Our biggest rental customer hires out filming kit to holidaymakers and small crews, and they want a 4-inch long-range FPV quadcopter for quiet cruising shots, flown through goggles. We'd build 2,000 a year. It'll get hard use: dusty tracks, wet grass, clumsy landings, though no flying in rain. Counter staff must be able to swap a broken arm with hand tools and no soldering, and update the settings over USB-C without opening anything. No propeller blade may show in a normal 16:9 picture.

It has to carry the O4 Pro video set they already use. The camera is 20 mm wide, with two M2 threads a side, 16 mm apart, and sees 155 degrees corner to corner. The transmitter is 33.5 x 33.5 x 13 mm with M2 threads on a 25.5 mm square, and there are two stick antennas. Camera tilt should be set by hand, at least from 20 to 30 degrees. It also needs satellite positioning and a 2.4 GHz radio link. Packs are four-cell, 14.8 V, 750 mAh, 72 g, with an XT30 plug.

Dry weight is 174 g, because with the pack on we must stay under the 250 g class limit. I want 3.5 N of thrust from each rotor, 592 W flat out, and at least six minutes of cruising. Ready to fly, propellers on, it goes in a case compartment of 280 x 230 x 90 mm. Build cost should be about €320 including the video set, and that set eats more than half of it, so be careful with the rest.

---

**What the numbers ask for**

With its pack the craft weighs 174 + 72 = 246 g, or 2.4 N, so each rotor hovers at 0.6 N. Four rotors at 3.5 N give 14 N, 5.8 times the weight. That burst is the load case for arms and motors. At 592 W and 14.8 V the supply carries 40 A.

**Keeping the blades out of the picture**

If the fisheye spreads its 155 degrees evenly over the diagonal, a 16:9 picture reaches about 68 degrees to each side. A square X with a 180 mm motor diagonal, about the same centre, puts blades some 58 degrees off the lens axis, well inside the picture. It also brings their tips to 63.6 - 50.8 = 12.8 mm from the centre line, where the camera's mounts stand. Pushing the camera about 15 mm further forward would clear the picture, but not the mounts.

I move the front motors back and out instead: front at x 33, y ±72.5 mm, rear at x -73, y ±73. The nearest blade is then about 72 degrees off axis over the whole tilt range. The propellers sweep 101.6 mm, so front and rear pass 4.4 mm apart, and the front ones clear the body by about 4 mm. The case would allow a wider spread, but longer arms are heavier and softer. The swept outline is 248 x 208 mm.

**Arms that can be replaced**

A one-piece arm plate has fewer parts, but one broken arm scraps it all. I use four separate arms, 3.5 mm thick, between a 1.5 mm bottom plate and a 2 mm middle plate, with two M2 screws each. The right arms are the left ones turned over, so there are two spares to stock.

Screw clearance alone could let a pair of motors swing together by more than 2 mm, over half the propeller gap. So the rear arm's tongue, 3.9 mm wide, lies in a 4 mm fork in the front arm for 16 mm. Its straight sides bear over 13 mm and the rear motor stands 66 mm further out, so the remaining play takes about 0.1/13 x 66 = 0.5 mm from the propeller gap. The arms get a finishing pass for this fit.

For the plates and arms I compare carbon-epoxy with phenolic laminate. Carbon is far stiffer, but it costs more, screens antennas and conducts under live boards. So the plates are phenolic and only the arms carbon, all routed from sheet. At full thrust the rear arm sees 3.5 x 77 = 270 N mm. Across the post hole, (9.2 - 2.2) x 3.5²/6 = 14.3 mm³, that is 19 MPa, under a twentieth of the 500 MPa or so that carbon sheet stands. With the fibres along the arm and a modulus of 50 GPa the motor rises about 0.35 mm, and with some 12 g at its end the arm rings near 130 Hz. A phenolic arm, at 7 GPa, would let the motor rise 2.5 mm and ring near 50 Hz, where the flight controller has to work.

**The body's height**

Six turned aluminium posts, 22 mm long, carry the 1.5 mm top plate. The stack over the middle plate sets that height: 3.6 mm of nut and grommet, a 1.6 mm board, a foam pad, a 10 mm capacitor, and 3 mm to the roof. A separate speed-controller board would make this taller and heavier, so one board carries the flight processor and all four motor bridges. It sits as a diamond, so that each edge faces one motor. The transmitter lies behind it, on its own four screws.

The battery sits on a 1.5 mm silicone pad, 0.2 mm above the screw heads. Its strap passes under the top plate.

**Nose and tail**

Two milled 7075 cage sides, thinned from 4 to 2.5 mm between their screws, hold the camera on four silicone dampers. The lower pair is the pivot. The upper pair slides in slots of 16 mm radius, whose ends stop the tilt at 15 and 35 degrees. Friction holds the setting and lets the camera fold in a knock. A toothed lock would hold harder, but it would pass the knock to the camera.

The satellite module sits above the nose, facing the sky. The radio's T antenna hangs under the chin. At the tail a soft holder leans the video antennas back 31 degrees and outward 20.5, which spreads their caps to about 50 mm between centres and brings the height to 81 mm.

**Motors**

At 3.5 N I estimate 25 mN m for each propeller. A 1404 stator wound for 3,000 rpm/V gives 3.2 mN m/A, so it draws about 8 A. That is over its 7 A steady rating and under its 10 A peak: full thrust is for bursts. The propeller screws straight to the bell.

I buy the stator, magnets and bearings, and turn the base, bell, ring and shaft. With a sealed motor, a bent shaft would mean soldering in a new one. Here, once the motor is off its arm, an E-clip frees the rotor. Thrust runs from the bell to the shaft's shoulder, through the clip to the lower bearing, and into a step in the base.

**Processes and wiring**

Side covers and satellite housing are sintered in nylon: their clips and cross holes would need costly moving cores in a mould. The feet, chin holder and tail holder are moulded in TPU, because they must give and grip.

The battery leads are 16 AWG. Between the red one and its plug pin a 40 A fuse is soldered, under a glue-lined sleeve that stiffens the joint. Motor wires run along the arm tops under tape and are soldered to the board. Transmitter, receiver, satellite module, buzzer and USB board plug in, and the 9 V video socket has six ways, so that no 5 V plug fits it. A small board brings USB-C up through the roof.

**Assembly and service**

Motors are built first. The bottom plate's long screws stand up as pilots for the arms and the middle deck. Then come posts, motors, controller, nose, covers, roof and propellers.

To change an arm, staff cut its tape, undo the motor's four screws and the ten under the bottom plate, and lower the plate with the receiver on its leads. The arm drops away from the wires.

**Check**

- Weight: missed, by estimate. I get 168 g before wires, board copper and chips. With some 7 g of wires and 5 g of copper and chips that makes 180 g, 6 g too much, and 252 g with the pack, which is over the class limit. This already counts titanium screws, 8 g where steel ones would weigh 14 g, and the thinned cage sides, which save 1 g. A 15 mm satellite module would save about 2 g more, but it needs a narrower housing, new ways for its leads past the camera and a reception test. Where the other 4 g can be saved has to be worked out. The first article must be weighed.
- Thrust of 3.5 N: within the motor's peak torque, to be tested. Bursts only.
- 592 W: exactly at the peak ratings of motors (4 x 10 A) and plug, with nothing to spare, to be tested with the pack, for which 40 A is 53 times its capacity. 40 A is also the XT30's peak; its steady rating is 30 A.
- Six minutes: to be tested. Hovering takes about 20 W at the shafts, perhaps 40 W in all with video. 80% of 11.1 Wh would last 13 minutes, and cruising takes more.
- Quiet cruising: not shown. The noise has to be measured in flight.
- Clean picture: 3 to 4 degrees to spare, to be tested with the real lens.
- Tilt: met, 15 to 35 degrees. The friction's hold is to be tested.
- Case: met, 248 x 208 x 81 mm.
- Video set, pack plug and USB-C: met, with screws 16 mm apart at the camera and on a 25.5 mm square at the transmitter, an XT30, and a socket open through the roof.
- Satellite and radio: fitted, but reception and range are to be tested.
- Arm swap: met. A new motor winding still needs soldering.
- Dust and wet grass: to be tested. The motors are open, and only the bearings are shielded.
- Cost: not costed. All parts and work must be priced for 2,000 a year against the €320 before release. Phenolic plates, the single board and untooled covers serve it; the carbon arms, titanium screws and fuse add to it.

The frame is the weakest point. A 1 m drop puts about 0.6 J into each arm. A phenolic arm could store only some 0.12 J before it reaches 100 MPa, and clumsy landings are part of the job, so the arms are carbon, at more cost and about 2 g more weight. They store 0.12 x 5² x 7/50 = 0.42 J before they reach 500 MPa. That is still short of 0.6 J: a fall of 0.42/0.6 = 0.7 m uses it up, so arms will break in crashes. They must be drop-tested in the frame: being stronger, they pass more of the blow to the phenolic plates, which must outlast them. The 1 m drop stays open: it would take arms 3.5 x 0.6/0.42 = 5 mm thick, and so heavier, or feet that soak up the rest. The customer has yet to say what fall they must survive. Tuning the controller is still to be tested. The chin holder hangs 4.5 mm below the feet and touches down first, with the radio's antenna in it. If the antenna doesn't survive the drop tests, the feet must reach lower. A short after a crash could set the pack alight, so the red lead has its fuse at the plug. Whether 40 A is the right size, to carry the bursts and open on a short, is to be tested. Pulling the battery plug is the only isolation by hand.

The model that follows has neither the smaller satellite module nor the other 4 g of savings, and I won't release it without them.

design.py (build123d, millimetres) builds the pieces and their assembly, and ends with product, the parts list, where each made piece names the folder of its shop programs. Its other words: bodies: what moves as one, the first standing still; joins: how the copies of a body hold; joints: a tree, each at 0 in the pose drawn; holds_by: the pair that keeps a setting, or hand, or load; flexible: thin and springy; stops: copies that meet at the end of a range; cables: drawn only; order: each copy with the way it comes from, and how far; show: about six seconds of the product at work; in_place: wound, tied or threaded where it sits; yearly: how many are made in a year; spec: the ratings, loads, sizes and flows of such a product; drives: what moves each axis; tools: tool points with their payload; balances: it walks, flies, swims or balances. Part 1 of 2:

FILE: design.py
"""Four-inch long-range FPV quadcopter. x points forward, y to the craft's left, z up."""
import functools
import math

from build123d import *


# Threads and fasteners: M2 throughout
M2, M2_PITCH, M2_CLEAR = 2, 0.4, 2.2
HEAD_D, HEAD_H, HEAD_KEY = 3.5, 1.3, 1.3  # button head after the pattern of ISO 7380, which begins at M3
NUT_FLATS, NUT_H = 4, 1.6  # ISO 4032
PRESS_NUT_HOLE, PRESS_NUT_KNURL, PRESS_NUT_LENGTH, PRESS_NUT_D, PRESS_NUT_H = 3.2, 3.25, 1.5, 4.4, 1

# Decks, from the floor up
CHIN_Z, CHIN_T, BOTTOM_T, ARM_T, MIDDLE_T, POST_H, TOP_T, PAD_T = 3.5, 2, 1.5, 3.5, 2, 22, 1.5, 1.5  # the pad stands above the screws' heads
BOTTOM_Z = CHIN_Z + CHIN_T
ARM_Z = BOTTOM_Z + BOTTOM_T
MIDDLE_Z = ARM_Z + ARM_T
DECK_Z = MIDDLE_Z + MIDDLE_T
TOP_Z = DECK_Z + POST_H
ROOF_Z = TOP_Z + TOP_T

# Places on the left side; the right side mirrors them
FRONT_MOTOR, REAR_MOTOR = (33, 72.5), (-73, 73)
FRONT_POST, REAR_POST, TAIL_POST = (22, 15.4), (-22, 15.4), (-66.4, 10.5)
CAGE_SCREWS, CHIN_SCREW = [(37.5, 14), (51.5, 14)], (60.3, 14.7)
POST_D, POST_THREAD = 3.5, 6
STACK_PITCH = 25.5  # the usual square of holes for controllers and video transmitters
BOARD_X, VIDEO_X, USB_X = 1, -42.3, 26.5
USB_SCREW = (34.5, 3.2)

# Plates: left half of each outline, as x, y and the corner's radius
TOP_OUTLINE = [(-65.5, 5.5, 2), (-69.4, 8.5, 2), (-69.4, 13.4, 2.6), (-64, 13.4, 2), (-61, 11, 3), (-27.5, 13.6, 2), (-24.2, 18.3, 2.6), (-19.8, 18.3, 2.6),
               (-16.5, 13.6, 2), (16.5, 13.6, 2), (19.8, 18.3, 2.6), (24.2, 18.3, 2.6), (27, 14.8, 2), (32.5, 14.8, 2), (35, 16.4, 2), (54.2, 16.4, 2.4),
               (54.2, 10.6, 1.5), (38.5, 10.6, 1.5)]
LEAD_WINDOW = [(-59, 3.2, 1.2), (-53, 5.2, 1.2), (-42.6, 5.2, 1.2), (-41, 0, 1.2)]
REAR_SLOT = [(-35.4, 6.3, 0.8), (-32.6, 3.2, 0.8), (-22.8, 3.2, 0.8), (-24.8, 7.8, 0.8)]
MIDDLE_SLOT = [(-13.4, 7.1, 0.8), (-12, 3.2, 0.8), (1.8, 3.2, 0.8), (1.8, 5.5, 0.8), (-3.6, 5.7, 0.8), (-5.4, 7.4, 0.8)]
FRONT_SLOT = [(5.8, 3.2, 0.8), (18, 3.2, 0.8), (18, 7, 0.8), (11.6, 7, 0.8), (10, 5.3, 0.8), (5.8, 5.3, 0.8)]
PAD_OUTLINE = [(-41, 0, 1), (-42.6, 5.2, 1), (-50.5, 5.2, 1), (-53, 6.8, 1), (-52, 10, 1.5), (-25.5, 13.2, 1), (-24, 12.3, 1), (-20, 12.3, 1), (-18.5, 13.3, 1),
               (17.3, 13.3, 1.5), (19, 10.5, 1.5), (18.8, 7, 1), (11.6, 7, 0.8), (10, 5.3, 0.8), (5.8, 5.3, 0.8), (5.8, 3.2, 0.8), (17, 3.2, 1.5), (19, 0, 2)]
MIDDLE_OUTLINE = [(-65.5, 5.5, 2), (-69.4, 8.5, 2), (-69.4, 13.4, 2.6), (-59.5, 13, 2), (-57, 15.6, 2), (-53, 15.6, 2), (-50, 12.5, 2), (-35, 12.5, 2), (-32, 15.6, 2),
                  (-26.5, 15.6, 1.5), (-24.2, 18.6, 2.6), (-19.6, 18.6, 2.6), (-16.5, 15, 2), (-4, 15, 2), (-1.4, 20.8, 2.6), (3.4, 20.8, 2.6), (6, 15, 2),
                  (16.5, 15, 2), (19.6, 18.6, 2.6), (25.6, 18.6, 2.6), (25.6, 9, 3), (23.5, 3.5, 3)]
MIDDLE_WINDOWS = [[(-9, 0, 2), (1, 10, 2), (11, 0, 2)], [(-39.5, 7.5, 2), (-29, 7.5, 2)], [(-57, 7.5, 2), (-45, 7.5, 2)]]
BOTTOM_OUTLINE = [(-20.5, 5, 2), (-27.2, 13.8, 1.5), (-20, 20.3, 1.5), (-15, 15.4, 3), (16, 15.4, 2), (18.5, 19.6, 1.5), (28.2, 18.2, 1.5), (29, 15.4, 1.5),
                  (33, 15, 2), (35.5, 13.2, 2), (54, 13.2, 2), (57.5, 17.4, 2.5), (63.5, 17.4, 2.5), (63.5, 9.5, 3), (65.5, 3.5, 3)]
BOTTOM_WINDOWS = [[(-11, 3, 2), (-5, 9.5, 2), (8, 9.5, 2), (14, 3, 2)], [(43, 6.5, 2), (51, 6.5, 2), (55.5, 2, 2)]]

# Arms: the motor at the origin, the root toward -x
ARM_TIP = [(-9.5, 3.6, 6), (-4.4, 5.8, 2.2), (0, 5.2, 3), (4.6, 5.8, 2.2), (7.8, 2.9, 4), (11.8, 1.8, 1.6)]
ARM_ROOT_W, ARM_SCREW_PITCH = 9.2, 9
# Between the plates the two arms of a side meet, and the rear one's tongue lies in the front one's fork; in the craft's x and y
ROOT_IN, ROOT_OUT, FORK_MOUTH, FORK_END, FORK_W, FORK_PLAY, ROUTER_R = 2.3, 11.3, -7, 9, 4, 0.05, 1.1
FRONT_KNEE, REAR_KNEE = (22.8, 16.4), (-14.5, -13.3)  # x where each arm's edges meet ROOT_IN and ROOT_OUT
ARM_EYE = [(6, -1.6, 0.75), (10.2, -0.8, 0.75), (10.2, 0.8, 0.75), (6, 1.6, 0.75)]
SHAFT_RELIEF, MOTOR_CIRCLE = 5, 9  # the usual foot of a 14xx motor: four M2 on a 9 mm circle; the shaft's clip spins in the relief
FOOT_OUTLINE = [(0.3, 6.6, 1), (5.1, 7.2, 3.2), (8.5, 4.1, 2.8), (13.1, 2.8, 2.7)]
FOOT_FLOOR, FOOT_WALL_FROM, FOOT_DRAFT, FOOT_BORE = 2.5, 3, 1, 3.9
PEG_PLAY, PEG_BARB, PEG_HEAD = 0.05, 0.3, 0.7  # the foot's peg in the arm's eye
TAPE_T, TAPE_RISE, TAPE_CROWN = 0.15, 1.7, 5.2
FRONT_TAPE, ROOT_TAPE, SHORT_TAPE, OUTER_TAPE = (29, 14), (40, 21), (51, 12), (14, 21)  # from the motor, and length
PHASE_D, PHASE_STEP, LEAD_SLEEVE, SHRINK_T = 1.3, 1.4, (10, 3.8), 0.2  # a motor's wires, and the sleeve that bundles them

# Motor 1404, heights above the arm
BASE_D, BASE_T, BASE_LEG, BASE_NECK_D, TUBE_D, BASE_BORE, LEAD_IN = 15.6, 2.6, 4.2, 6.9, 6.2, 4.2, 0.2
BEARING_BORE, BEARING_D, BEARING_H, BEARING_SEAT, BALL_CIRCLE, BALL_D = 2, 5, 2.5, 4.99, 3.4, 0.8  # MR52ZZ
TUBE_H, STATOR_Z, STATOR_D, STATOR_H, STATOR_TEETH, TOOTH_W, YOKE_D, SHOE_T = 9.9, 4.8, 14, 4, 9, 1.3, 7.8, 0.6
RING_D, RING_BORE, RING_Z, RING_H, RING_CHAMFER = 18.4, 16.5, 4.1, 6.6, 0.7
LIP_Z, LIP_BORE, LIP_PLAY, SPIGOT_PLAY = 10.2, 15.8, 0.1, 0.02  # the ring's lip sits on a step of the bell
MAGNETS, MAGNET_T, MAGNET_H, MAGNET_ARC, GLUE_GAP = 12, 1, 4.6, 25, 0.02
COMB_H, COMB_PLAY = 1, 0.25  # the bell's teeth between the magnets: their height, and degrees of play a side
BELL_Z, BELL_FLOOR, BELL_RIM, BELL_BORE, SEAT_Z, SEAT_D = 9.1, 10.3, 11, 14.8, 13.5, 8.4
PRESS, SHOULDER_D, SHOULDER_T, SHOULDER_PLAY = 0.01, 2.3, 0.5, 0.1  # the shaft is pressed in from above, down to its shoulder
SPOKE_PAIRS, SPOKE_W, SPOKE_GAP_IN, SPOKE_GAP_OUT, VENT_R = 5, 0.8, 2.7, 2, 0.55
SHAFT_D, JOURNAL_D, PILOT_D, PILOT_PLAY, PILOT_H, SHAFT_END = 2, 1.99, 1.5, 0.02, 3, -1.5
SHIM_D, SHIM_BORE, SHIM_T, END_PLAY = 3, 2.05, 0.2, 0.05  # the shim is picked to leave this end play
CLIP_D, CLIP_GROOVE, CLIP_T = 4, 1.5, 0.4  # DIN 6799

# Propeller: the catalogue size 4024, 4 x 2.4 inches. Rows: radius; y and z of the leading edge; y and z of the trailing edge; thickness
HUB_D, HUB_H, HUB_EDGE, PROP_SCREW_PITCH, TRAILING_EDGE, CAMBER = 9.4, 4, 0.4, 5, 0.24, 0.04  # T-mount: 1.5 mm pilot, two M2 screws
BLADE = [(2.7, 3, 2.8, -3, 1.1, 1.8), (5.5, 4.3, 3.6, -4.2, 0.5, 1.8), (8.5, 5.2, 4.7, -5.4, -0.3, 1.7), (13, 5.8, 5.6, -6.7, -0.7, 1.6),
         (19, 6.2, 5.7, -6.7, 0, 1.4), (27, 6, 5, -5.3, 1, 1.1), (36, 5.1, 3.8, -3.7, 1.4, 0.85), (43, 3.7, 2.9, -3, 1.4, 0.65),
         (47.5, 2.3, 2.3, -2.8, 1.3, 0.5), (49.5, 0.8, 2, -2.8, 1.3, 0.42), (50.7, -1.6, 1.5, -2.8, 1.3, 0.32)]
# The aerofoil, after NACA's four-digit series: share of the chord behind the nose, and share of the greatest thickness there
AEROFOIL = {0.02: 0.39, 0.08: 0.72, 0.18: 0.94, 0.3: 1, 0.5: 0.88, 0.75: 0.52, 1: 0}

# Camera cage, in x and z
CAGE_Y, CAGE_T, CAGE_FOOT_T, CAGE_WEB, CAGE_THREAD = 12, 4, 5, 1.3, 4.2
CAGE_OUTLINE = [(35.2, TOP_Z), (35.2, 29.8, 1.5), (41, 25.2, 4), (45.3, 23.3, 5), (48, 19.3, 5), (48, 11.5, 3), (56, 11.5, 1.2), (56.6, ARM_Z), (64.4, ARM_Z),
                (68.7, 14.4, 1.5), (55, TOP_Z)]
CAGE_FOOT = [(56.2, 10.6), (55.5, 5), (69, 5), (69, 13.6)]
CAGE_BEVELS = [((54, TOP_Z), (66.2, 14.5)), ((66.2, 17), (65, ARM_Z))]  # where the 45 degree bevels leave the outer face
CAGE_WINDOW = [(49.6, 24.2, 2.6), (52.6, 30, 3), (57, 26, 4), (61, 19.8, 2.2), (56.6, 17, 2.2), (54.4, 21.6, 3)]
CAGE_EYE = [(58.2, 13.1, 0.55), (63.6, 14.2, 0.55), (62, 18, 0.55)]
CAGE_RELIEF, CAGE_RELIEF_T = [(46, 14), (72, 14), (72, 27.5), (53, 27.5), (46, 18.5)], 2.5  # thinned from outside, clear of the threads
PIVOT, TILT, TILT_MIN, TILT_MAX = (51.5, 15.2), 25, 15, 35
DAMPER_D, DAMPER_NECK, DAMPER_LIP_D, DAMPER_LIP_T, DAMPER_BORE, DAMPER_SQUEEZE, DAMPER_RECESS = 5, 3.2, 4.4, 0.7, 2.1, 0.1, 4.8

# Bought video set: DJI O4 Pro
CAMERA_W, CAMERA_H, CAMERA_BACK, CAMERA_FRONT, CAMERA_PITCH, BEZEL_D, LENS_D = 20, 23.3, 12.5, 13, 16, 23.2, 16
VIDEO_W, VIDEO_H, VIDEO_VENTS, VIDEO_VENT_PITCH = 33.5, 13, 14, 1.85
VIDEO_EDGE, SEAM_W, SEAM_DEPTH, VIDEO_SEAM = 1.2, 0.25, 0.2, 10.4
VIDEO_PLUG = (4, 21)  # y and z of its lead on the front face
AERIAL_MOUTH, AERIAL_LEAN, AERIAL_SPLAY = (-78.2, 11.1, 40), 31, 20.5
AERIAL_D, AERIAL_OUT, AERIAL_IN, CAP_D, CAP_H = 3.5, 46.3, 10, 15, 15

# Covers and holders
SLEEVE_W, SLIP, PRINT_GAP, GRIP = 6.2, 0.4, 0.5, 0.1  # covers and tail holder are stretched by GRIP over the posts
SLEEVE_H, SLEEVE_SLIT, BOARD_ROOM = POST_H - 0.3, 1, 0.8  # the top plate bears on the posts, not on the covers
COVER_Y, COVER_T, COVER_LOW, COVER_KNEE, COVER_HIGH = 19.6, 1.2, 15, 28.5, 32
COVER_NOTCH = [(-8.5, 14), (10.5, 14), (7.5, 18.8), (-6, 18.8)]
BULGE_FOOT, BULGE_CREST, BULGE_Y = [(-7, 18), (9.5, 18), (11.5, 28.3), (-10.5, 28.3)], [(-4, 18), (6.5, 18), (7.5, 23), (-6.5, 23)], 21.4
COVER_DENT = [(-15, 29.6), (-8.5, 29.6), (-11.5, 24.5)]
COVER_VENTS, COVER_VENT_R = [(18.8, 20.4), (18.2, 23.7), (17.6, 27)], 1.45
CAPACITOR_AT, CAPACITOR_D, CAPACITOR_L, CAPACITOR_PITCH = (-8, -9, 26.5), 10, 16, 5
CUSHION = (6, 5, 4)  # foam between controller and capacitor
BUZZER_AT, BUZZER_D, BUZZER_H = (-10.5, 13.5, 25), 9, 4.5
AERIAL_GRIP, AERIAL_BAND = 0.3, 3  # each aerial's sleeve guides it, and pinches only its last millimetres
TAIL_H, TAIL_BACK, TAIL_EYE_D, TAIL_DRAFT, AERIAL_SLEEVE_D, AERIAL_SLEEVE_L, COAX_WAY = 5.2, -75.5, 5.8, 0.1, 6.2, 12, 2.4
GPS_X, GPS_W, GPS_TOP, PATCH_H, GPS_BOARD_T = 41.2, 18, 46.5, 4, 0.8
FLANGE_T, CLAW_T, CLAW, COLLAR_H = 1, 0.9, 3.6, 2.5
GPS_FACET = [(33.8, 11.7, 0), (29.8, 8.6, 0), (30.6, 10.9, 5)]  # off each rear corner, above the roof
GPS_PLAY, TONGUE_T, TONGUE_H, TONGUE_ROOM, BARB, BARB_W = 0.3, 0.8, 2.2, 0.8, 0.65, 2
DIPOLE_X, DIPOLE_Z, DIPOLE_L, DIPOLE_D, EAR_Y, EAR_T, EAR_BORE = 66, 2.6, 54, 1.2, 11.8, 3, 1

# Electronics
BOARD_W, BOARD_T, BOARD_HOLE, BOARD_REACH, BOARD_TURN = 36, 1.6, 3, 20.7, 45
LOBE_REACH, LOBE_W = 23.5, 23  # its front and rear corners are widened, for sockets and for the battery's parts
GROMMET_D, GROMMET_FOOT, GROMMET_HEAD, GROMMET_SQUEEZE = 4.4, 2, 1, 0.3
BOARD_Z = DECK_Z + NUT_H + GROMMET_FOOT
PHASE_PAD_R, PHASE_PITCH, PHASE_HOLE = 16.3, 4.2, 1.2
SUPPLY_PADS, SUPPLY_HOLE = {"plus": (-15.4, 8.3), "minus": (-8.4, 20.2)}, 2.3
CAPACITOR_PADS, CAPACITOR_HOLE = {"plus": (-19.4, 6.4), "minus": (-21.6, 8.6)}, 1.2
# Upright JST SH sockets on the controller: place and angle in the board's own coordinates, and the nets from pin 1
# The video socket has the six ways of the DJI harness, so that no 5 V unit's plug fits the 9 V rail
SOCKETS = {"video": ((0.55, 7.8), 0, ["+9V", "GND", "VIDEO_TX", "VIDEO_RX", "GND", "VIDEO_SBUS"]), "receiver": ((7.9, 0.7), -90, ["+5V", "GND", "RADIO_TX", "RADIO_RX"]),
           "gps": ((8.9, -19.2), -135, ["+5V", "GND", "GPS_TX", "GPS_RX"]), "usb": ((19.2, -8.9), -135, ["VBUS", "GND", "USB_DM", "USB_DP"]), "buzzer": ((8.1, 7.7), -90, ["+5V", "BUZZER"])}
SH_PITCH, SH_T, SH_H, SH_MATED, SH_DEPTH, SH_WALL, SH_OFFSET, SH_GRIP = 1, 2.9, 4.25, 6.3, 3, 0.5, 0.45, 0.04
SH_PIN, SH_TAIL, SH_CAVITY = (0.2, 0.6, 3.8), (2.15, 0.3), (0.8, 1.1)
USB_WIRES, USB_WIRE_PITCH, WIRE_HOLE = (30.8, -2.25), 1.5, 0.6
USB_BOARD, USB_BOARD_T = (23, 37.5, 12), 1  # rear edge, front edge, width
USB_W, USB_T, USB_H = 8.94, 3.26, 6  # USB-C receptacle
USB_BOARD_Z = TOP_Z - NUT_H - USB_BOARD_T
RECEIVER_X, RECEIVER, FOAM_T = 32.5, (11, 18, 3), 0.5
PLUG_AT, PLUG_W, PLUG_T, PLUG_H, PLUG_PITCH = (-58.3, 4.3, 64.5), 10.2, 5.2, 12.3, 5  # XT30
FUSE_W, FUSE_L, FUSE_Z, FUSE_SLEEVE_L = 3.1, 10.1, -2.5, 15  # the fuse sits under the plug pin's solder cup

UP = (Align.CENTER, Align.CENTER, Align.MIN)
DOWN = (Align.CENTER, Align.CENTER, Align.MAX)


def outline(corners):
    """A polygon; a corner's third number is its radius."""
    with BuildSketch() as sketch:
        Polygon(*[corner[:2] for corner in corners], align=None)
        for x, y, *radius in corners:
            if radius:
                fillet(sketch.vertices().sort_by_distance((x, y, 0))[0], radius[0])
    return sketch.sketch


def flipped(corners):
    return [(x, -y, *radius) for x, y, *radius in reversed(corners)]


def whole(half):
    """The left half of an outline with its mirror image."""
    return half + [corner for corner in flipped(half) if corner[1]]


def pairs(*places):
    return [(x, side * y) for x, y in places for side in (1, -1)]


def polar(radius, angle):
    return radius * math.cos(math.radians(angle)), radius * math.sin(math.radians(angle))


def side_plane(y):
    """The plane at y whose sketch axes are x and z; its normal points to -y."""
    return Plane.XZ.offset(-y)


def heading(post, motor):
    return math.degrees(math.atan2(motor[1] - post[1], motor[0] - post[0]))


FRONT_REACH, REAR_REACH = math.dist(FRONT_POST, FRONT_MOTOR), math.dist(REAR_POST, REAR_MOTOR)
FRONT_HEADING, REAR_HEADING = heading(FRONT_POST, FRONT_MOTOR), heading(REAR_POST, REAR_MOTOR)
ARM_POSTS = pairs(FRONT_POST, REAR_POST)
ARM_SCREWS = pairs(*[tuple(Vector(post) - Vector(polar(ARM_SCREW_PITCH, way)))[:2] for post, way in ((FRONT_POST, FRONT_HEADING), (REAR_POST, REAR_HEADING))])
MOTOR_SCREWS = [polar(MOTOR_CIRCLE / 2, angle) for angle in (45, -45, 135, -135)]
STACK_HOLES = [(a * STACK_PITCH / 2, b * STACK_PITCH / 2) for a in (1, -1) for b in (1, -1)]
BOARD_PLACE = Location((BOARD_X, 0, BOARD_Z), (0, 0, BOARD_TURN))
BOARD_SCREWS = [tuple((BOARD_PLACE * Pos(hole)).position)[:2] for hole in STACK_HOLES]
VIDEO_SCREWS = [(VIDEO_X + x, y) for x, y in STACK_HOLES]


def aerial_plane(side):
    """At the mouth of an aerial's sleeve, with z along the aerial."""
    level, across = polar(1, AERIAL_SPLAY)
    rise, back = polar(level, AERIAL_LEAN)
    return Plane((AERIAL_MOUTH[0], side * AERIAL_MOUTH[1], AERIAL_MOUTH[2]), (rise, 0, back), (-back, side * across, rise))


# ---------------------------------------------------------------- plates and arms
def make_top_plate():
    with BuildPart() as plate:
        with BuildSketch():
            add(outline(whole(TOP_OUTLINE)))
            add(outline(whole(LEAD_WINDOW)), mode=Mode.SUBTRACT)
            for slot in (REAR_SLOT, MIDDLE_SLOT, FRONT_SLOT):
                add([outline(slot), outline(flipped(slot))], mode=Mode.SUBTRACT)
            with Locations((USB_X, 0)):
                SlotOverall(USB_W + 0.6, USB_T + 0.6, rotation=90, mode=Mode.SUBTRACT)
        extrude(amount=TOP_T)
        with Locations(*ARM_POSTS, *pairs(TAIL_POST, USB_SCREW, *CAGE_SCREWS)):
            Hole(M2_CLEAR / 2)
    return plate.part


def make_middle_plate():
    with BuildPart() as plate:
        with BuildSketch():
            add(outline(whole(MIDDLE_OUTLINE)))
            for window in MIDDLE_WINDOWS:
                add(outline(whole(window)), mode=Mode.SUBTRACT)
        extrude(amount=MIDDLE_T)
        with Locations(*ARM_POSTS, *pairs(TAIL_POST), *BOARD_SCREWS, *VIDEO_SCREWS):
            Hole(M2_CLEAR / 2)
        with Locations(*ARM_SCREWS):
            Hole(PRESS_NUT_HOLE / 2)
    return plate.part


def make_bottom_plate():
    with BuildPart() as plate:
        with BuildSketch():
            add(outline(whole(BOTTOM_OUTLINE)))
            for window in BOTTOM_WINDOWS:
                add(outline(whole(window)), mode=Mode.SUBTRACT)
        extrude(amount=BOTTOM_T)
        with Locations(*ARM_POSTS, *ARM_SCREWS, *pairs(CHIN_SCREW)):
            Hole(M2_CLEAR / 2)
    return plate.part


def arm(motor, post, root):
    """The left arm; the right one is the same, turned over. root: its corners in the craft's x and y, from the front edge to the rear one."""
    reach = math.dist(post, motor)
    inward = [(*tuple((Vector(x, y) - Vector(motor)).rotate(Axis.Z, -heading(post, motor)))[:2], radius) for x, y, radius in root]
    with BuildPart() as blade:
        with BuildSketch():
            add(outline(whole([(-reach, ARM_ROOT_W / 2, 10), *ARM_TIP]) + inward))
            add(outline(ARM_EYE), mode=Mode.SUBTRACT)
        extrude(amount=ARM_T)
        Hole(SHAFT_RELIEF / 2)
        with Locations(*MOTOR_SCREWS, (-reach, 0), (-reach - ARM_SCREW_PITCH, 0)):
            Hole(M2_CLEAR / 2)
    return blade.part


def splice(play, inside, outside):
    """The line between fork and tongue, drawn back from the fork by the play, with the radii at the fork's end and at its mouth."""
    middle, half = (ROOT_IN + ROOT_OUT) / 2, FORK_W / 2 - play
    mouth, end = FORK_MOUTH - play, FORK_END - play
    return [(mouth, ROOT_IN, 0.3), (mouth, middle - half, outside), (end, middle - half, inside), (end, middle + half, inside), (mouth, middle + half, outside), (mouth, ROOT_OUT, 0.3)]


def make_front_arm():
    return arm(FRONT_MOTOR, FRONT_POST, [(FRONT_KNEE[0], ROOT_IN, 2), *splice(0, ROUTER_R, ROUTER_R + 0.3), (FRONT_KNEE[1], ROOT_OUT, 2)])


def make_rear_arm():
    return arm(REAR_MOTOR, REAR_POST, [(REAR_KNEE[1], ROOT_OUT, 2), *reversed(splice(FORK_PLAY, ROUTER_R + 0.3, ROUTER_R)), (REAR_KNEE[0], ROOT_IN, 2)])


def make_post():
    with BuildPart() as post:
        Cylinder(POST_D / 2, POST_H, align=UP)
        chamfer(post.edges().filter_by(GeomType.CIRCLE), 0.2)
        with Locations((0, 0, 0), (0, 0, POST_H - POST_THREAD)):
            Cylinder(M2 / 2, POST_THREAD, align=UP, mode=Mode.SUBTRACT)
    return post.part


def make_battery_pad():
    with BuildPart() as pad:
        with BuildSketch():
            add(outline(whole(PAD_OUTLINE)))
            for slot in (REAR_SLOT, MIDDLE_SLOT):
                add([outline(slot), outline(flipped(slot))], mode=Mode.SUBTRACT)
        extrude(amount=PAD_T)
    return pad.part


def drafted(half, height, way=-1):
    """The body over a half outline, whose sides lean in (-1) or out (1) by the foot's draft."""
    lean = way * abs(height) * math.tan(math.radians(FOOT_DRAFT))
    far = [(x + (lean if k else -lean), y + lean, *radius) for k, (x, y, *radius) in enumerate(half)]
    with BuildPart() as body:
        loft([outline(whole(half)), Plane.XY.offset(height) * outline(whole(far))], ruled=True)
    return body.part


def eye_section(z, more):
    with BuildSketch(Plane.XY.offset(z)) as section:
        add(outline(ARM_EYE))
        offset(amount=more)
    return section.sketch


def make_foot():
    """A cup round the arm's tip, drafted both ways from the arm's underside. Its peg snaps through the arm's eye, and the motor's screws pass it by."""
    with BuildPart() as foot:
        add(drafted(FOOT_OUTLINE, ARM_T))
        add(drafted([ARM_TIP[2][:2], *ARM_TIP[3:]], ARM_T, 1), mode=Mode.SUBTRACT)
        split(bisect_by=Plane((FOOT_WALL_FROM, 0, 0), z_dir=(1, 0, -0.2)))
        add(drafted(FOOT_OUTLINE, -FOOT_FLOOR))
        with Locations(*MOTOR_SCREWS[:2]):
            Hole(FOOT_BORE / 2, FOOT_FLOOR)
        loft([eye_section(0, -PEG_PLAY), eye_section(ARM_T, -2 * PEG_PLAY)])
        loft([eye_section(ARM_T, PEG_BARB), eye_section(ARM_T + PEG_HEAD, -PEG_BARB)])
    return foot.part


# ---------------------------------------------------------------- camera cage
def tilt_slot(width):
    """The upper damper's way about the lower one."""
    with BuildSketch() as slot:
        SlotArc(Edge.make_three_point_arc(*[Vector(PIVOT) + Vector(polar(CAMERA_PITCH, 90 + a)) for a in (TILT_MIN, TILT, TILT_MAX)]), width)
    return slot.sketch


def make_left_cage():
    with BuildPart() as cage:
        with BuildSketch(side_plane(CAGE_Y)):
            add(outline(CAGE_OUTLINE))
            add([outline(CAGE_WINDOW), outline(CAGE_EYE), tilt_slot(DAMPER_NECK)], mode=Mode.SUBTRACT)
            with Locations(PIVOT):
                Circle(DAMPER_NECK / 2, mode=Mode.SUBTRACT)
        extrude(amount=-CAGE_T)
        with BuildSketch(side_plane(CAGE_Y)):
            add(outline(CAGE_OUTLINE))
            add(outline(CAGE_FOOT), mode=Mode.INTERSECT)
        extrude(amount=-CAGE_FOOT_T)
        with BuildSketch(side_plane(CAGE_Y + CAGE_WEB)):
            add(tilt_slot(DAMPER_RECESS))
            with Locations(PIVOT):
                Circle(DAMPER_RECESS / 2)
        extrude(amount=-CAGE_T, mode=Mode.SUBTRACT)
        for (x0, z0), (x1, z1) in CAGE_BEVELS:
            outward = Vector(z0 - z1, 0, x1 - x0).normalized()
            split(bisect_by=Plane((x0, CAGE_Y + CAGE_T, z0), z_dir=outward + Vector(0, 1, 0)), keep=Keep.BOTTOM)
        extrude(side_plane(CAGE_Y + CAGE_RELIEF_T) * outline(CAGE_RELIEF), CAGE_T, dir=(0, 1, 0), mode=Mode.SUBTRACT)
        with Locations(*[(x, y, TOP_Z - CAGE_THREAD) for x, y in CAGE_SCREWS], (*CHIN_SCREW, ARM_Z)):
            Cylinder(M2 / 2, CAGE_THREAD, align=UP, mode=Mode.SUBTRACT)
    return cage.part


def make_right_cage():
    with BuildPart() as cage:
        add(make_left_cage())
        mirror(about=Plane.XZ, mode=Mode.REPLACE)
    return cage.part


DAMPER_GAP = CAGE_Y - CAMERA_W / 2
DAMPER_L = DAMPER_GAP + CAGE_WEB + DAMPER_LIP_T


def make_damper():
    """Stands on the camera's side; its groove is a little narrower than the cage's web."""
    groove = (DAMPER_GAP + DAMPER_SQUEEZE, DAMPER_GAP + CAGE_WEB - DAMPER_SQUEEZE)
    with BuildPart() as damper:
        with BuildSketch(Plane.XZ):
            add(outline([(DAMPER_BORE / 2, 0), (DAMPER_D / 2, 0, 0.4), (DAMPER_D / 2, groove[0]), (DAMPER_NECK / 2, groove[0]), (DAMPER_NECK / 2, groove[1]),
                         (DAMPER_LIP_D / 2, groove[1]), (DAMPER_LIP_D / 2, DAMPER_L, 0.4), (DAMPER_BORE / 2, DAMPER_L)]))
        revolve(axis=Axis.Z)
    return damper.part


# ---------------------------------------------------------------- covers and holders
def cover_section(z, y, rear, front, nose):
    """The cover's wall in plan: straight at y from x = rear to front, then turning in to the posts."""
    back = REAR_POST[0] + 1
    return Plane.XY.offset(z) * outline([(back, 15.6), (rear, y - COVER_T), (front - 0.5, y - COVER_T), (nose[0] - 0.8, nose[1] - 1), nose, (front, y), (rear, y), (back, 17.2)])


def side_cover():
    with BuildPart() as cover:
        loft([cover_section(COVER_LOW, COVER_Y, -12, 18.4, (21.5, 16.8)), cover_section(COVER_KNEE, COVER_Y, -14, 15, (20.5, 15.2)),
              cover_section(COVER_HIGH, 17, -15, 17.3, (20.5, 14.8))], ruled=True)
        with BuildSketch(Plane.XY.offset(DECK_Z)):
            with Locations(FRONT_POST, REAR_POST):
                RegularPolygon(SLEEVE_W / 2, 8, major_radius=False, rotation=22.5)
        extrude(amount=SLEEVE_H)
        with BuildSketch(side_plane(17)):  # gussets from the sleeves' heads to the wall
            for way in (1, -1):
                Polygon((way * 20, COVER_HIGH - 1), (way * 20, DECK_Z + SLEEVE_H), (way * 19, DECK_Z + SLEEVE_H), (way * 15.5, COVER_HIGH - 1), align=None)
        extrude(amount=COVER_T)
        loft([side_plane(COVER_Y - 0.2) * outline(BULGE_FOOT), side_plane(BULGE_Y) * outline(BULGE_CREST)], ruled=True)  # over the controller's screw
        extrude(side_plane(COVER_Y - 0.35) * outline(COVER_DENT), 0.5, dir=(0, 1, 0), mode=Mode.SUBTRACT)
        with Locations((BOARD_X, BULGE_Y - 0.8, COVER_LOW)):  # room for the controller's nut and corner
            Box(6, 6, 6.2, align=(Align.CENTER, Align.MAX, Align.MIN), mode=Mode.SUBTRACT)
        with Locations(BOARD_PLACE * Pos(0, 0, BOARD_T + BOARD_ROOM)):
            Box(BOARD_W + 2 * BOARD_ROOM, BOARD_W + 2 * BOARD_ROOM, 4, align=DOWN, mode=Mode.SUBTRACT)
        extrude(side_plane(COVER_Y) * outline(COVER_NOTCH), 4, both=True, mode=Mode.SUBTRACT)
        for x, z in COVER_VENTS:
            with BuildSketch(Plane((x - 0.6, 17.6, z), z_dir=(0.5, 1, 0))):
                RegularPolygon(COVER_VENT_R, 6)
            extrude(amount=2.5, both=True, mode=Mode.SUBTRACT)
        with Locations(*[Location((*post, DECK_Z), (180, 0, 0)) for post in (FRONT_POST, REAR_POST)]):
            CounterSinkHole((POST_D - GRIP) / 2, POST_D / 2 + 0.5, POST_H, 90)
        with Locations(*[(*post, DECK_Z) for post in (FRONT_POST, REAR_POST)]):  # slit on the inboard side, each sleeve is a spring on its post
            Box(SLEEVE_SLIT, SLEEVE_W, POST_H, align=(Align.CENTER, Align.MAX, Align.MIN), mode=Mode.SUBTRACT)
    return cover.part


def make_left_cover():
    """With a ring on its inside for the buzzer."""
    x, y, z = BUZZER_AT
    with BuildPart() as cover:
        add(side_cover())
        with BuildSketch(side_plane(y + 1)):
            with Locations((x, z)):
                Circle(BUZZER_D / 2 + 1)
        extrude(amount=-3.5)
        with Locations((x, COVER_Y - 0.6, z - 1)):
            Box(6, 1.2, 6, align=(Align.CENTER, Align.MAX, Align.CENTER))
        with BuildSketch(side_plane(y)):
            with Locations((x, z)):
                Circle((BUZZER_D + SLIP) / 2)
        extrude(amount=-BUZZER_H, mode=Mode.SUBTRACT)
    return cover.part


def make_right_cover():
    with BuildPart() as cover:
        add(side_cover())
        mirror(about=Plane.XZ, mode=Mode.REPLACE)
    return cover.part


def make_gps_housing():
    pocket = GPS_W + GPS_PLAY
    with BuildPart() as housing:
        base = Plane.XY.offset(ROOF_Z) * outline(whole([(29.8, 11.7, 0.8), (53.8, 11.7, 0.8)]))
        rim = Plane.XY.offset(GPS_TOP + CLAW_T) * outline(whole([(GPS_X - 10, 10, 0.8), (GPS_X + 10.6, 10, 0.8)]))
        loft([base, rim], ruled=True)
        for side in (1, -1):
            a, b, c = [Vector(x, side * y, ROOF_Z + z) for x, y, z in GPS_FACET]
            split(bisect_by=Plane(a, z_dir=side * (b - a).cross(c - a)), keep=Keep.BOTTOM)
        with BuildSketch(Plane.XY.offset(ROOF_Z)):
            add(outline(whole([(34.7, 16.4, 2.4), (54.2, 16.4, 2.4)])))
            with Locations(*pairs((sum(x for x, y in CAGE_SCREWS) / 2, CAGE_SCREWS[0][1]))):
                RectangleRounded(7, 2.2, 0.6, mode=Mode.SUBTRACT)
        extrude(amount=FLANGE_T)
        with BuildSketch(Plane.XY.offset(ROOF_Z)):  # collar round the USB socket
            add(outline(whole([(23.4, 5.6, 1.5), (25.5, 7.4, 1.5), (31, 7.4)])))
            with Locations((USB_X, 0)):
                SlotOverall(USB_W + 0.6, USB_T + 0.6, rotation=90, mode=Mode.SUBTRACT)
        extrude(amount=COLLAR_H)
        with Locations((GPS_X, 0, ROOF_Z)):
            Box(pocket, pocket, GPS_TOP - ROOF_Z, align=UP, mode=Mode.SUBTRACT)
        with BuildSketch(Plane.XY.offset(GPS_TOP - 0.3)):  # the rim is cut down, leaving a claw over each corner
            with Locations((GPS_X, 0)):
                RegularPolygon(pocket - CLAW + 1, 4)
        extrude(amount=2, mode=Mode.SUBTRACT)
        extrude(Plane.YZ.offset(GPS_X + 5) * outline([(-10.6, ROOF_Z), (10.6, ROOF_Z), (8, 39.3), (-8, 39.3)]), 10, mode=Mode.SUBTRACT)  # clears the lens
        with Locations((GPS_X + 0.5, -10.5, ROOF_Z + FLANGE_T)):  # window at the module's plug
            Box(9, 4, 6, align=UP, mode=Mode.SUBTRACT)
        ledge = GPS_TOP - PATCH_H - GPS_BOARD_T - GPS_PLAY / 2
        for way, room in ((1, TONGUE_T + TONGUE_ROOM), (-1, 3)):  # two tongues in front and two behind spring in under the module
            wall = GPS_X + way * pocket / 2
            with Locations((wall, 0, ledge - TONGUE_H / 2)):
                Box(2 * room, pocket, TONGUE_H + 2 * PRINT_GAP, mode=Mode.SUBTRACT)
            for side in (1, -1):
                with BuildSketch(side_plane(side * PRINT_GAP / 2)):
                    Polygon((wall, ledge), (wall + way * TONGUE_T, ledge), (wall + way * TONGUE_T, ledge - TONGUE_H), (wall, ledge - TONGUE_H), align=None)
                extrude(amount=(pocket - PRINT_GAP) / 2, dir=(0, side, 0))
                with BuildSketch(side_plane(side * PRINT_GAP / 2)):
                    Polygon((wall, ledge), (wall - way * BARB, ledge), (wall - way * BARB, ledge - 0.4), (wall, ledge - TONGUE_H), align=None)
                extrude(amount=BARB_W, dir=(0, side, 0))
        with Locations(*[(x, y, ROOF_Z + FLANGE_T) for x, y in pairs(*CAGE_SCREWS)]):
            Hole(M2_CLEAR / 2, FLANGE_T)
    return housing.part


def aerial_bore(shank=0):
    """From the sleeve's mouth down: guide, lead-in, gripping band, and the way for the coaxial lead."""
    guide, band, step = AERIAL_D / 2, (AERIAL_D - AERIAL_GRIP) / 2, AERIAL_BAND - AERIAL_IN
    with BuildPart() as bore:
        with BuildSketch(Plane.XZ):
            Polygon((0, shank), (guide, shank), (guide, step + 0.6), (band, step), (band, -AERIAL_IN), (COAX_WAY / 2, -AERIAL_IN), (COAX_WAY / 2, -2 * AERIAL_SLEEVE_L),
                    (0, -2 * AERIAL_SLEEVE_L), align=None)
        revolve(axis=Axis.Z)
    return bore.part


def make_tail_holder():
    x, y = TAIL_POST
    with BuildPart() as holder:
        loft([Plane.XY.offset(z) * outline(whole([(back, 9.5, 1.5), (x - 2, y + 2.8 - lean, 1.5), (x, y + 2.8 - lean), (x - lean, y - 2.5), (x - 2 - lean, y - 4)]))
              for z, back, lean in ((TOP_Z - TAIL_H, TAIL_BACK + 3, TAIL_DRAFT), (TOP_Z, TAIL_BACK, 0))], ruled=True)
        with Locations(*[(*post, TOP_Z) for post in pairs(TAIL_POST)]):
            Cone(TAIL_EYE_D / 2 - TAIL_DRAFT, TAIL_EYE_D / 2, TAIL_H, align=DOWN)
        with Locations(aerial_plane(1), aerial_plane(-1)):
            Cylinder(AERIAL_SLEEVE_D / 2, AERIAL_SLEEVE_L, align=DOWN)
        split(bisect_by=Plane.XY.offset(TOP_Z - TAIL_H))
        with Locations(*[(*post, TOP_Z) for post in pairs(TAIL_POST)]):
            Hole((POST_D - GRIP) / 2, TAIL_H)
        with BuildSketch(Plane.XY.offset(TOP_Z)):
            with Locations((TAIL_BACK + 3.6, 0)):
                RectangleRounded(4.4, 7, 1)
        extrude(amount=-1.5, mode=Mode.SUBTRACT)
        with Locations(aerial_plane(1), aerial_plane(-1)):
            add(aerial_bore(), mode=Mode.SUBTRACT)
    return holder.part


def make_chin_holder():
    x, y = CHIN_SCREW
    with BuildPart() as holder:
        with BuildSketch(Plane.XY.offset(CHIN_Z)):
            add(outline(whole([(x - 1.5, y - 5, 2), (x - 3, y - 2.5, 2), (x - 3, y + 3, 2.8), (x + 3.2, y + 3, 2.8), (x + 3.2, y - 4, 1), (x + 2, y - 6, 1)])))
        extrude(amount=CHIN_T)
        for y0 in (EAR_Y + EAR_T, -EAR_Y):
            with BuildSketch(side_plane(y0)):
                add(outline([(x + 2.1, BOTTOM_Z), (x + 2.1, CHIN_Z - 1), (DIPOLE_X - 1.5, 0, 1.5), (DIPOLE_X + 3, 0, 2.4), (DIPOLE_X + 3, BOTTOM_Z, 2.8)]))
                with Locations((DIPOLE_X, DIPOLE_Z)):
                    Circle(EAR_BORE / 2, mode=Mode.SUBTRACT)
                    Rectangle(DIPOLE_D / 2, 4, align=(Align.CENTER, Align.MAX), mode=Mode.SUBTRACT)  # the rod snaps in from below
            extrude(amount=EAR_T)
        with Locations(*[(*screw, BOTTOM_Z) for screw in pairs(CHIN_SCREW)]):
            Hole(M2_CLEAR / 2)
    return holder.part


# ---------------------------------------------------------------- motor
def base_outline():
    with BuildSketch() as cross:
        for angle in (45, -45):
            SlotOverall(BASE_D, BASE_LEG, rotation=angle)
        fillet(cross.vertices().sort_by_distance((0, 0, 0))[:4], 2.2)
    return cross.sketch


def make_motor_base():
    with BuildPart() as base:
        extrude(base_outline(), BASE_T)
        Cylinder(BASE_NECK_D / 2, STATOR_Z, align=UP)
        Cylinder(TUBE_D / 2, TUBE_H, align=UP)
        chamfer(base.edges().group_by(Axis.Z)[-1], LEAD_IN)
        Hole(BASE_BORE / 2)
        with Locations(Pos(0, 0, TUBE_H), Rot(180, 0, 0)):
            CounterSinkHole(BEARING_SEAT / 2, BEARING_SEAT / 2 + LEAD_IN, BEARING_H, 90)
        with Locations(*MOTOR_SCREWS):
            Cylinder(M2 / 2, BASE_T, align=UP, mode=Mode.SUBTRACT)
    return base.part


def bell_vents():
    """The windows between five pairs of spokes."""
    inner, outer = SEAT_D / 2, BELL_BORE / 2 - 0.1
    with BuildSketch() as vents:
        Circle(outer)
        Circle(inner, mode=Mode.SUBTRACT)
        with PolarLocations(0, SPOKE_PAIRS):
            spoke = [(inner - 1, SPOKE_GAP_IN / 2), (outer + 1, SPOKE_GAP_OUT / 2), (outer + 1, SPOKE_GAP_OUT / 2 + SPOKE_W), (inner - 1, SPOKE_GAP_IN / 2 + SPOKE_W)]
            Polygon(*spoke, align=None, mode=Mode.SUBTRACT)
            Polygon(*flipped(spoke), align=None, mode=Mode.SUBTRACT)
        offset(amount=-VENT_R)
        offset(amount=VENT_R)
    return vents.sketch


def magnet_notch():
    """The way between two of the bell's teeth, on the x axis."""
    x, y = polar(RING_D / 2, MAGNET_ARC / 2 + COMB_PLAY)
    return outline([(0, 0), (x, -y), (x, y)])


def make_motor_bell():
    rim, neck, foot = (RING_BORE - SPIGOT_PLAY) / 2, (LIP_BORE - LIP_PLAY) / 2, BELL_Z - COMB_H
    with BuildPart() as bell:
        with BuildSketch(Plane.XZ):
            Polygon((0, BELL_FLOOR), (BELL_BORE / 2, BELL_FLOOR), (BELL_BORE / 2, foot), (rim, foot), (rim, LIP_Z - 0.15), (rim - 0.15, LIP_Z), (neck, LIP_Z), (neck, BELL_RIM),
                    (SEAT_D / 2, SEAT_Z), (0, SEAT_Z), align=None)
        revolve(axis=Axis.Z)
        with BuildSketch(Plane.XY.offset(BELL_Z)):
            with PolarLocations(0, MAGNETS):
                add(magnet_notch())
        extrude(amount=-COMB_H, mode=Mode.SUBTRACT)
        extrude(bell_vents(), SEAT_Z, mode=Mode.SUBTRACT)
        with Locations((0, 0, SEAT_Z)):
            CounterBoreHole(SHAFT_D / 2, (SHOULDER_D + SHOULDER_PLAY) / 2, SHOULDER_T)
        with Locations((PROP_SCREW_PITCH / 2, 0, SEAT_Z), (-PROP_SCREW_PITCH / 2, 0, SEAT_Z)):
            Hole(M2 / 2)
    return bell.part


def make_magnet_ring():
    top = RING_Z + RING_H
    with BuildPart() as ring:
        with BuildSketch(Plane.XZ):
            Polygon((RING_BORE / 2 + LEAD_IN, RING_Z), (RING_D / 2, RING_Z), (RING_D / 2, top - RING_CHAMFER), (RING_D / 2 - RING_CHAMFER, top), (LIP_BORE / 2, top),
                    (LIP_BORE / 2, LIP_Z), (RING_BORE / 2, LIP_Z), (RING_BORE / 2, RING_Z + LEAD_IN), align=None)
        revolve(axis=Axis.Z)
    return ring.part


CLIP_Z = -SHIM_T - CLIP_T


def make_motor_shaft():
    with BuildPart() as shaft:
        with Locations((0, 0, SHAFT_END)):
            Cylinder(JOURNAL_D / 2, BELL_FLOOR - SHAFT_END, align=UP)
        with Locations((0, 0, BELL_FLOOR)):
            Cone(JOURNAL_D / 2, (SHAFT_D + PRESS) / 2, 2 * LEAD_IN, align=UP)
        with Locations((0, 0, SEAT_Z)):
            Cylinder((SHAFT_D + PRESS) / 2, SEAT_Z - BELL_FLOOR - 2 * LEAD_IN, align=DOWN)
            Cylinder(SHOULDER_D / 2, SHOULDER_T, align=DOWN)
            Cylinder((PILOT_D - PILOT_PLAY) / 2, PILOT_H, align=UP)
        chamfer(shaft.edges().group_by(Axis.Z)[0] + shaft.edges().group_by(Axis.Z)[-1], 0.15)
        with BuildSketch(Plane.XY.offset(CLIP_Z - END_PLAY)):
            Circle(SHAFT_D)
            Circle(CLIP_GROOVE / 2, mode=Mode.SUBTRACT)
        extrude(amount=CLIP_T + END_PLAY, mode=Mode.SUBTRACT)
    return shaft.part


def make_stator_core():
    with BuildPart() as core:
        with BuildSketch(Plane.XY.offset(STATOR_Z)):
            Circle(STATOR_D / 2)
            Circle(STATOR_D / 2 - SHOE_T, mode=Mode.SUBTRACT)
            with PolarLocations(STATOR_D / 2, STATOR_TEETH, 180 / STATOR_TEETH):
                Rectangle(2, 1.1, mode=Mode.SUBTRACT)
            with PolarLocations((STATOR_D + YOKE_D) / 4 - 0.3, STATOR_TEETH):
                Rectangle((STATOR_D - YOKE_D) / 2, TOOTH_W)
            Circle(YOKE_D / 2)
            Circle(TUBE_D / 2 + GLUE_GAP, mode=Mode.SUBTRACT)
        extrude(amount=STATOR_H)
    return core.part


def make_stator_winding():
    middle = STATOR_Z + STATOR_H / 2
    with BuildPart() as coil:
        for radius, wide, high in ((YOKE_D / 2 + 0.1, 2.6, 5.4), (STATOR_D / 2 - SHOE_T - 0.35, 3.7, 6)):
            with BuildSketch(Plane.YZ.offset(radius)):
                with Locations((0, middle)):
                    RectangleRounded(wide, high, 1.1)
        loft(ruled=True)
        with Locations((0, 0, middle)):
            Box(STATOR_D, TOOTH_W, STATOR_H, mode=Mode.SUBTRACT)
    with BuildPart() as winding:
        with PolarLocations(0, STATOR_TEETH):
            add(coil.part)
        with BuildSketch(Plane.XY.offset(STATOR_Z - 0.9)):
            Circle(YOKE_D / 2 + 1)
            Circle(YOKE_D / 2 + 0.4, mode=Mode.SUBTRACT)
        extrude(amount=0.6)
    return winding.part


def make_magnet():
    with BuildPart() as magnet:
        with BuildSketch(Plane.XZ):
            with Locations((RING_BORE / 2 - GLUE_GAP, BELL_Z)):
                Rectangle(MAGNET_T, MAGNET_H, align=Align.MAX)
        revolve(axis=Axis.Z, revolution_arc=MAGNET_ARC)
    return magnet.part


def sleeve(outside, bore, height):
    with BuildPart() as tube:
        Cylinder(outside / 2, height, align=UP)
        Hole(bore / 2, 2 * height)
    return tube.part


def make_bearing_outer():
    with BuildPart() as ring:
        add(sleeve(BEARING_D, BASE_BORE, BEARING_H))
        with Locations((0, 0, 0.15)):
            add(sleeve(BASE_BORE, SHIM_D + 0.1, BEARING_H - 0.3))
        with Locations((0, 0, BEARING_H / 2)):
            Torus(BALL_CIRCLE / 2, BALL_D / 2)
    return ring.part


def make_bearing_inner():
    with BuildPart() as ring:
        add(sleeve(SHIM_D, BEARING_BORE, BEARING_H))
        with Locations((0, 0, BEARING_H / 2)):
            Torus(BALL_CIRCLE / 2, BALL_D / 2 + 0.02, mode=Mode.SUBTRACT)
    return ring.part


def make_shim():
    return sleeve(SHIM_D, SHIM_BORE, SHIM_T)


def make_thrust_washer():
    return sleeve(SHIM_D, SHIM_BORE, BELL_FLOOR - TUBE_H)


def make_e_clip():
    with BuildPart() as clip:
        with BuildSketch():
            Circle(CLIP_D / 2)
            Circle(CLIP_GROOVE / 2, mode=Mode.SUBTRACT)
            Polygon((0, -0.64), (0.6, -0.64), (CLIP_D / 2, -1), (CLIP_D / 2, 1), (0.6, 0.64), (0, 0.64), align=None, mode=Mode.SUBTRACT)
        extrude(amount=CLIP_T)
    return clip.part


# ---------------------------------------------------------------- propellers
def blade_point(row, share, lift=0):
    """A place on a section, at a share of the chord behind the nose, lifted from the camber line."""
    x, y0, z0, y1, z1, thick = row
    return Vector(x, y0 + share * (y1 - y0), z0 + share * (z1 - z0) + CAMBER * (y0 - y1) * 4 * share * (1 - share) + lift)

def blade_section(row):
    """One curve from the trailing edge round the nose and back."""
    halves = [(share, (full * row[-1] + TRAILING_EDGE * max(share - 0.3, 0) / 0.7 * (1 - full)) / 2) for share, full in AEROFOIL.items()]
    stations = [(share, -half) for share, half in reversed(halves)] + [(0, 0)] + halves
    skin = Edge.make_spline([blade_point(row, *station) for station in stations], parameters=[math.copysign(math.sqrt(share), lift) for share, lift in stations])
    return Face(Wire([skin, Edge.make_line(skin @ 1, skin @ 0)]))


@functools.cache
def make_ccw_propeller():
    with BuildPart() as propeller:
        blade = loft([blade_section(row) for row in BLADE])
        add(blade.rotate(Axis.Z, 180))
        with BuildSketch(Plane.XZ):
            add(outline([(0, 0), (HUB_D / 2, 0, HUB_EDGE), (HUB_D / 2, HUB_H, HUB_EDGE), (0, HUB_H)]))
        revolve(axis=Axis.Z)
        with Locations((0, 0, HUB_H)):
            Hole(PILOT_D / 2)
        with Locations((PROP_SCREW_PITCH / 2, 0, HUB_H), (-PROP_SCREW_PITCH / 2, 0, HUB_H)):
            Hole(M2 / 2 + 0.05)
    return propeller.part


def make_cw_propeller():
    with BuildPart() as propeller:
        add(make_ccw_propeller())
        mirror(about=Plane.XZ, mode=Mode.REPLACE)
    return propeller.part


# ---------------------------------------------------------------- boards
def on_board(ahead, left):
    """A place in the controller's own coordinates, from its middle along the craft's axes."""
    return tuple(Vector(ahead, left).rotate(Axis.Z, -BOARD_TURN))[:2]


def controller_outline():
    """A square that is mounted as a diamond, with its side corners clipped and a lobe at front and rear."""
    diagonal = BOARD_W / math.sqrt(2)
    front = [(diagonal - BOARD_REACH, BOARD_REACH), (diagonal - LOBE_W / 2, LOBE_W / 2), (LOBE_REACH - 1, LOBE_W / 2), (LOBE_REACH, LOBE_W / 2 - 1)]
    return [on_board(*corner) for corner in whole([(-x, y) for x, y in reversed(front)] + front)]


def make_controller():
    with BuildPart() as board:
        extrude(outline(controller_outline()), BOARD_T)
        with Locations(*STACK_HOLES):
            Hole(BOARD_HOLE / 2)
        with Locations(*SUPPLY_PADS.values()):
            Hole(SUPPLY_HOLE / 2)
        with Locations(*CAPACITOR_PADS.values()):
            Hole(CAPACITOR_HOLE / 2)
    return board.part


def usb_board_outline():
    rear, front, wide = USB_BOARD
    return whole([(rear, wide / 2), (front, wide / 2)])


def make_usb_board():
    with BuildPart() as board:
        extrude(outline(usb_board_outline()), USB_BOARD_T)
        with Locations(*pairs(USB_SCREW)):
            Hole(M2_CLEAR / 2)
    return board.part


# ---------------------------------------------------------------- bought units
def make_usb_socket():
    with BuildPart() as socket:
        with BuildSketch():
            SlotOverall(USB_W, USB_T, rotation=90)
        extrude(amount=USB_H)
        with BuildSketch(Plane.XY.offset(USB_H)):
            SlotOverall(USB_W - 0.6, USB_T - 0.7, rotation=90)
            Rectangle(0.7, 6.7, mode=Mode.SUBTRACT)
        extrude(amount=0.6 - USB_H, mode=Mode.SUBTRACT)
    return socket.part


def sh_nose(ways, grip=0):
    """The section that plug and socket share; the ribs on one side key it."""
    wide, thick = (ways + 1) * SH_PITCH, SH_T - 2 * SH_WALL
    with BuildSketch() as nose:
        with Locations((0, SH_OFFSET)):
            Rectangle(wide + grip, thick + grip)
            with Locations((0, thick / 2)), GridLocations(wide - SH_WALL, 0, 2, 1):
                Rectangle(SH_WALL, SH_WALL)
    return Plane.XY.offset(SH_H) * nose.sketch


def sh_pin():
    """An upright blade, and its tail on the board's pad."""
    with BuildPart() as pin:
        with Locations((0, SH_OFFSET)):
            Box(*SH_PIN, align=UP)
            Box(SH_PIN[0], *SH_TAIL, align=(Align.CENTER, Align.MAX, Align.MIN))
    return pin.part


def sh_socket(ways):
    with BuildPart() as socket:
        with Locations((0, SH_OFFSET)):
            Box((ways + 2) * SH_PITCH, SH_T, SH_H, align=UP)
        extrude(sh_nose(ways), -SH_DEPTH, mode=Mode.SUBTRACT)
        with GridLocations(SH_PITCH, 0, ways, 1):
            add(sh_pin(), mode=Mode.SUBTRACT)
    return socket.part


def sh_plug(ways):
    with BuildPart() as plug:
        extrude(sh_nose(ways, SH_GRIP), -SH_DEPTH)
        with Locations((0, SH_OFFSET, SH_H)):
            Box((ways + 1) * SH_PITCH, SH_T, SH_MATED - SH_H, align=UP)
        with Locations((0, SH_OFFSET)), GridLocations(SH_PITCH, 0, ways, 1):
            Box(*SH_CAVITY, SH_MATED, align=UP, mode=Mode.SUBTRACT)
    return plug.part


def make_video_socket():
    return sh_socket(6)


def make_video_pin():
    return sh_pin()


def make_video_plug():
    return sh_plug(6)


def make_signal_socket():
    return sh_socket(4)


def make_signal_pin():
    return sh_pin()


def make_signal_plug():
    return sh_plug(4)


def make_buzzer_socket():
    return sh_socket(2)


def make_buzzer_pin():
    return sh_pin()


def make_buzzer_plug():
    return sh_plug(2)


def make_camera():
    """Looks along x; the origin lies midway between its four screws."""
    with BuildPart() as camera:
        with BuildSketch(Plane.YZ):
            Rectangle(CAMERA_W, CAMERA_H)
            chamfer(vertices(), 1.4)
        extrude(amount=2.8, both=True)
        for x, wide in ((-2.8, 19), (-CAMERA_BACK, 15)):
            with BuildSketch(Plane.YZ.offset(x)):
                RectangleRounded(wide, wide, 2.5)
        loft(ruled=True)
        with BuildSketch():
            Polygon((2.8, 0), (2.8, 9), (7.5, 9), (9.5, BEZEL_D / 2), (CAMERA_FRONT - 0.6, BEZEL_D / 2), (CAMERA_FRONT, BEZEL_D / 2 - 0.6), (CAMERA_FRONT, LENS_D / 2 + 1.1),
                    (CAMERA_FRONT - 0.5, LENS_D / 2 + 0.9), (CAMERA_FRONT - 0.5, LENS_D / 2), (CAMERA_FRONT - 2, LENS_D / 2), (CAMERA_FRONT - 2, 0), align=None)
        revolve(axis=Axis.X)
        Box(40, CAMERA_W, 40, mode=Mode.INTERSECT)
        with Locations((CAMERA_FRONT - 2.4, 0, BEZEL_D / 2)):  # a pinhole on top of the bezel, and two notches under it
            Hole(0.4, 1)
        with Locations(Plane.YZ.offset(CAMERA_FRONT)), PolarLocations(BEZEL_D / 2, 2, -135, 90, endpoint=True):
            Box(1.6, 2.4, 2, align=DOWN, mode=Mode.SUBTRACT)
        with Locations(*[Location((0, side * CAMERA_W / 2, z), (-90 * side, 0, 0)) for side in (1, -1) for z in (CAMERA_PITCH / 2, -CAMERA_PITCH / 2)]):
            Cylinder(M2 / 2, 2.6, align=DOWN, mode=Mode.SUBTRACT)
    return camera.part


def make_camera_lens():
    with BuildPart() as lens:
        with BuildSketch():
            with BuildLine():
                Polyline((CAMERA_FRONT + 0.5, 0), (CAMERA_FRONT - 2, 0), (CAMERA_FRONT - 2, LENS_D / 2), (CAMERA_FRONT - 1, LENS_D / 2))
                TangentArc((CAMERA_FRONT + 0.5, 0), (CAMERA_FRONT - 1, LENS_D / 2), tangent=(0, 1))
            make_face()
        revolve(axis=Axis.X)
    return lens.part


def make_transmitter():
    half = VIDEO_W / 2
    with BuildPart() as case:
        with BuildSketch():
            RectangleRounded(VIDEO_W, VIDEO_W, 3)
        extrude(amount=VIDEO_H)
        chamfer(case.edges().group_by(Axis.Z)[0] + case.edges().group_by(Axis.Z)[-1], VIDEO_EDGE)
        with BuildSketch(Plane.XY.offset(VIDEO_SEAM)):  # seam between the halves of the case
            Rectangle(VIDEO_W, VIDEO_W)
            RectangleRounded(VIDEO_W - 2 * SEAM_DEPTH, VIDEO_W - 2 * SEAM_DEPTH, 3 - SEAM_DEPTH, mode=Mode.SUBTRACT)
        extrude(amount=SEAM_W, mode=Mode.SUBTRACT)
        with BuildSketch(Plane.XY.offset(VIDEO_H)):  # seam round the lid
            lid = VIDEO_W - 2 * VIDEO_EDGE - 1
            RectangleRounded(lid + 2 * SEAM_W, lid + 2 * SEAM_W, 1.3 + SEAM_W)
            RectangleRounded(lid, lid, 1.3, mode=Mode.SUBTRACT)
        extrude(amount=-SEAM_DEPTH, mode=Mode.SUBTRACT)
        with Locations(*[(0, side * half, 7.4) for side in (1, -1)]), GridLocations(VIDEO_VENT_PITCH, 0, VIDEO_VENTS, 1):
            Box(1, 3, 3.6, mode=Mode.SUBTRACT)
        with Locations((0, 0, 0)), GridLocations(VIDEO_VENT_PITCH, 0, VIDEO_VENTS - 3, 1):  # cooling fins
            Box(1, VIDEO_W, 1.2, align=UP, mode=Mode.SUBTRACT)
        with BuildSketch(side_plane(half)):  # its own USB-C socket
            with Locations((0, 3.3)):
                SlotOverall(USB_W - 0.6, USB_T - 0.7)
                Rectangle(6.7, 0.7, mode=Mode.SUBTRACT)
        extrude(amount=5, mode=Mode.SUBTRACT)
        with Locations((0, -half, 3.3)):  # card slot
            Box(12, 6, 1.2, mode=Mode.SUBTRACT)
        with BuildSketch(side_plane(-half)):  # binding button and lamp
            with Locations((-9.4, 3.3)):
                Circle(1.2)
                Circle(1.2 - SEAM_W, mode=Mode.SUBTRACT)
            with Locations((-12.2, 3.3)):
                Circle(0.45)
        extrude(amount=-0.5, mode=Mode.SUBTRACT)
        with Locations(*STACK_HOLES):
            Cylinder(M2 / 2, 5, align=UP, mode=Mode.SUBTRACT)
        with Locations(*[(x, y, VIDEO_H) for x, y in STACK_HOLES]):  # the lid's sunk screws
            Cylinder(1.8, 0.8, align=DOWN, mode=Mode.SUBTRACT)
            with Locations((0, 0, -0.8)):
                Cone(1.5, 1.2, 0.6, align=UP)
        with BuildSketch(Plane.XY.offset(VIDEO_H)):
            with Locations(*STACK_HOLES):
                RegularPolygon(0.6, 6)
        extrude(amount=-0.9, mode=Mode.SUBTRACT)
    return case.part


def make_video_aerial():
    cap = AERIAL_OUT - CAP_H
    with BuildPart() as aerial:
        with BuildSketch(Plane.XZ):
            add(outline([(0, -AERIAL_IN), (AERIAL_D / 2 - 0.4, -AERIAL_IN), (AERIAL_D / 2, 0.4 - AERIAL_IN), (AERIAL_D / 2, cap - 2.5), (2.8, cap - 2.5, 0.4), (2.8, cap), (CAP_D / 2 - 1, cap, 0.8),
                         (CAP_D / 2, cap + 4), (CAP_D / 2 - 0.25, cap + 4.15), (CAP_D / 2, cap + 4.3), (CAP_D / 2 - 1, AERIAL_OUT, 1), (0, AERIAL_OUT)]))
        revolve(axis=Axis.Z)
        with Locations((0, 0, cap + 6.5)), PolarLocations(CAP_D / 2 - 0.4, 4, 20):  # flutes in the cap
            Cylinder(0.6, CAP_H, align=UP, mode=Mode.SUBTRACT)
    return aerial.part
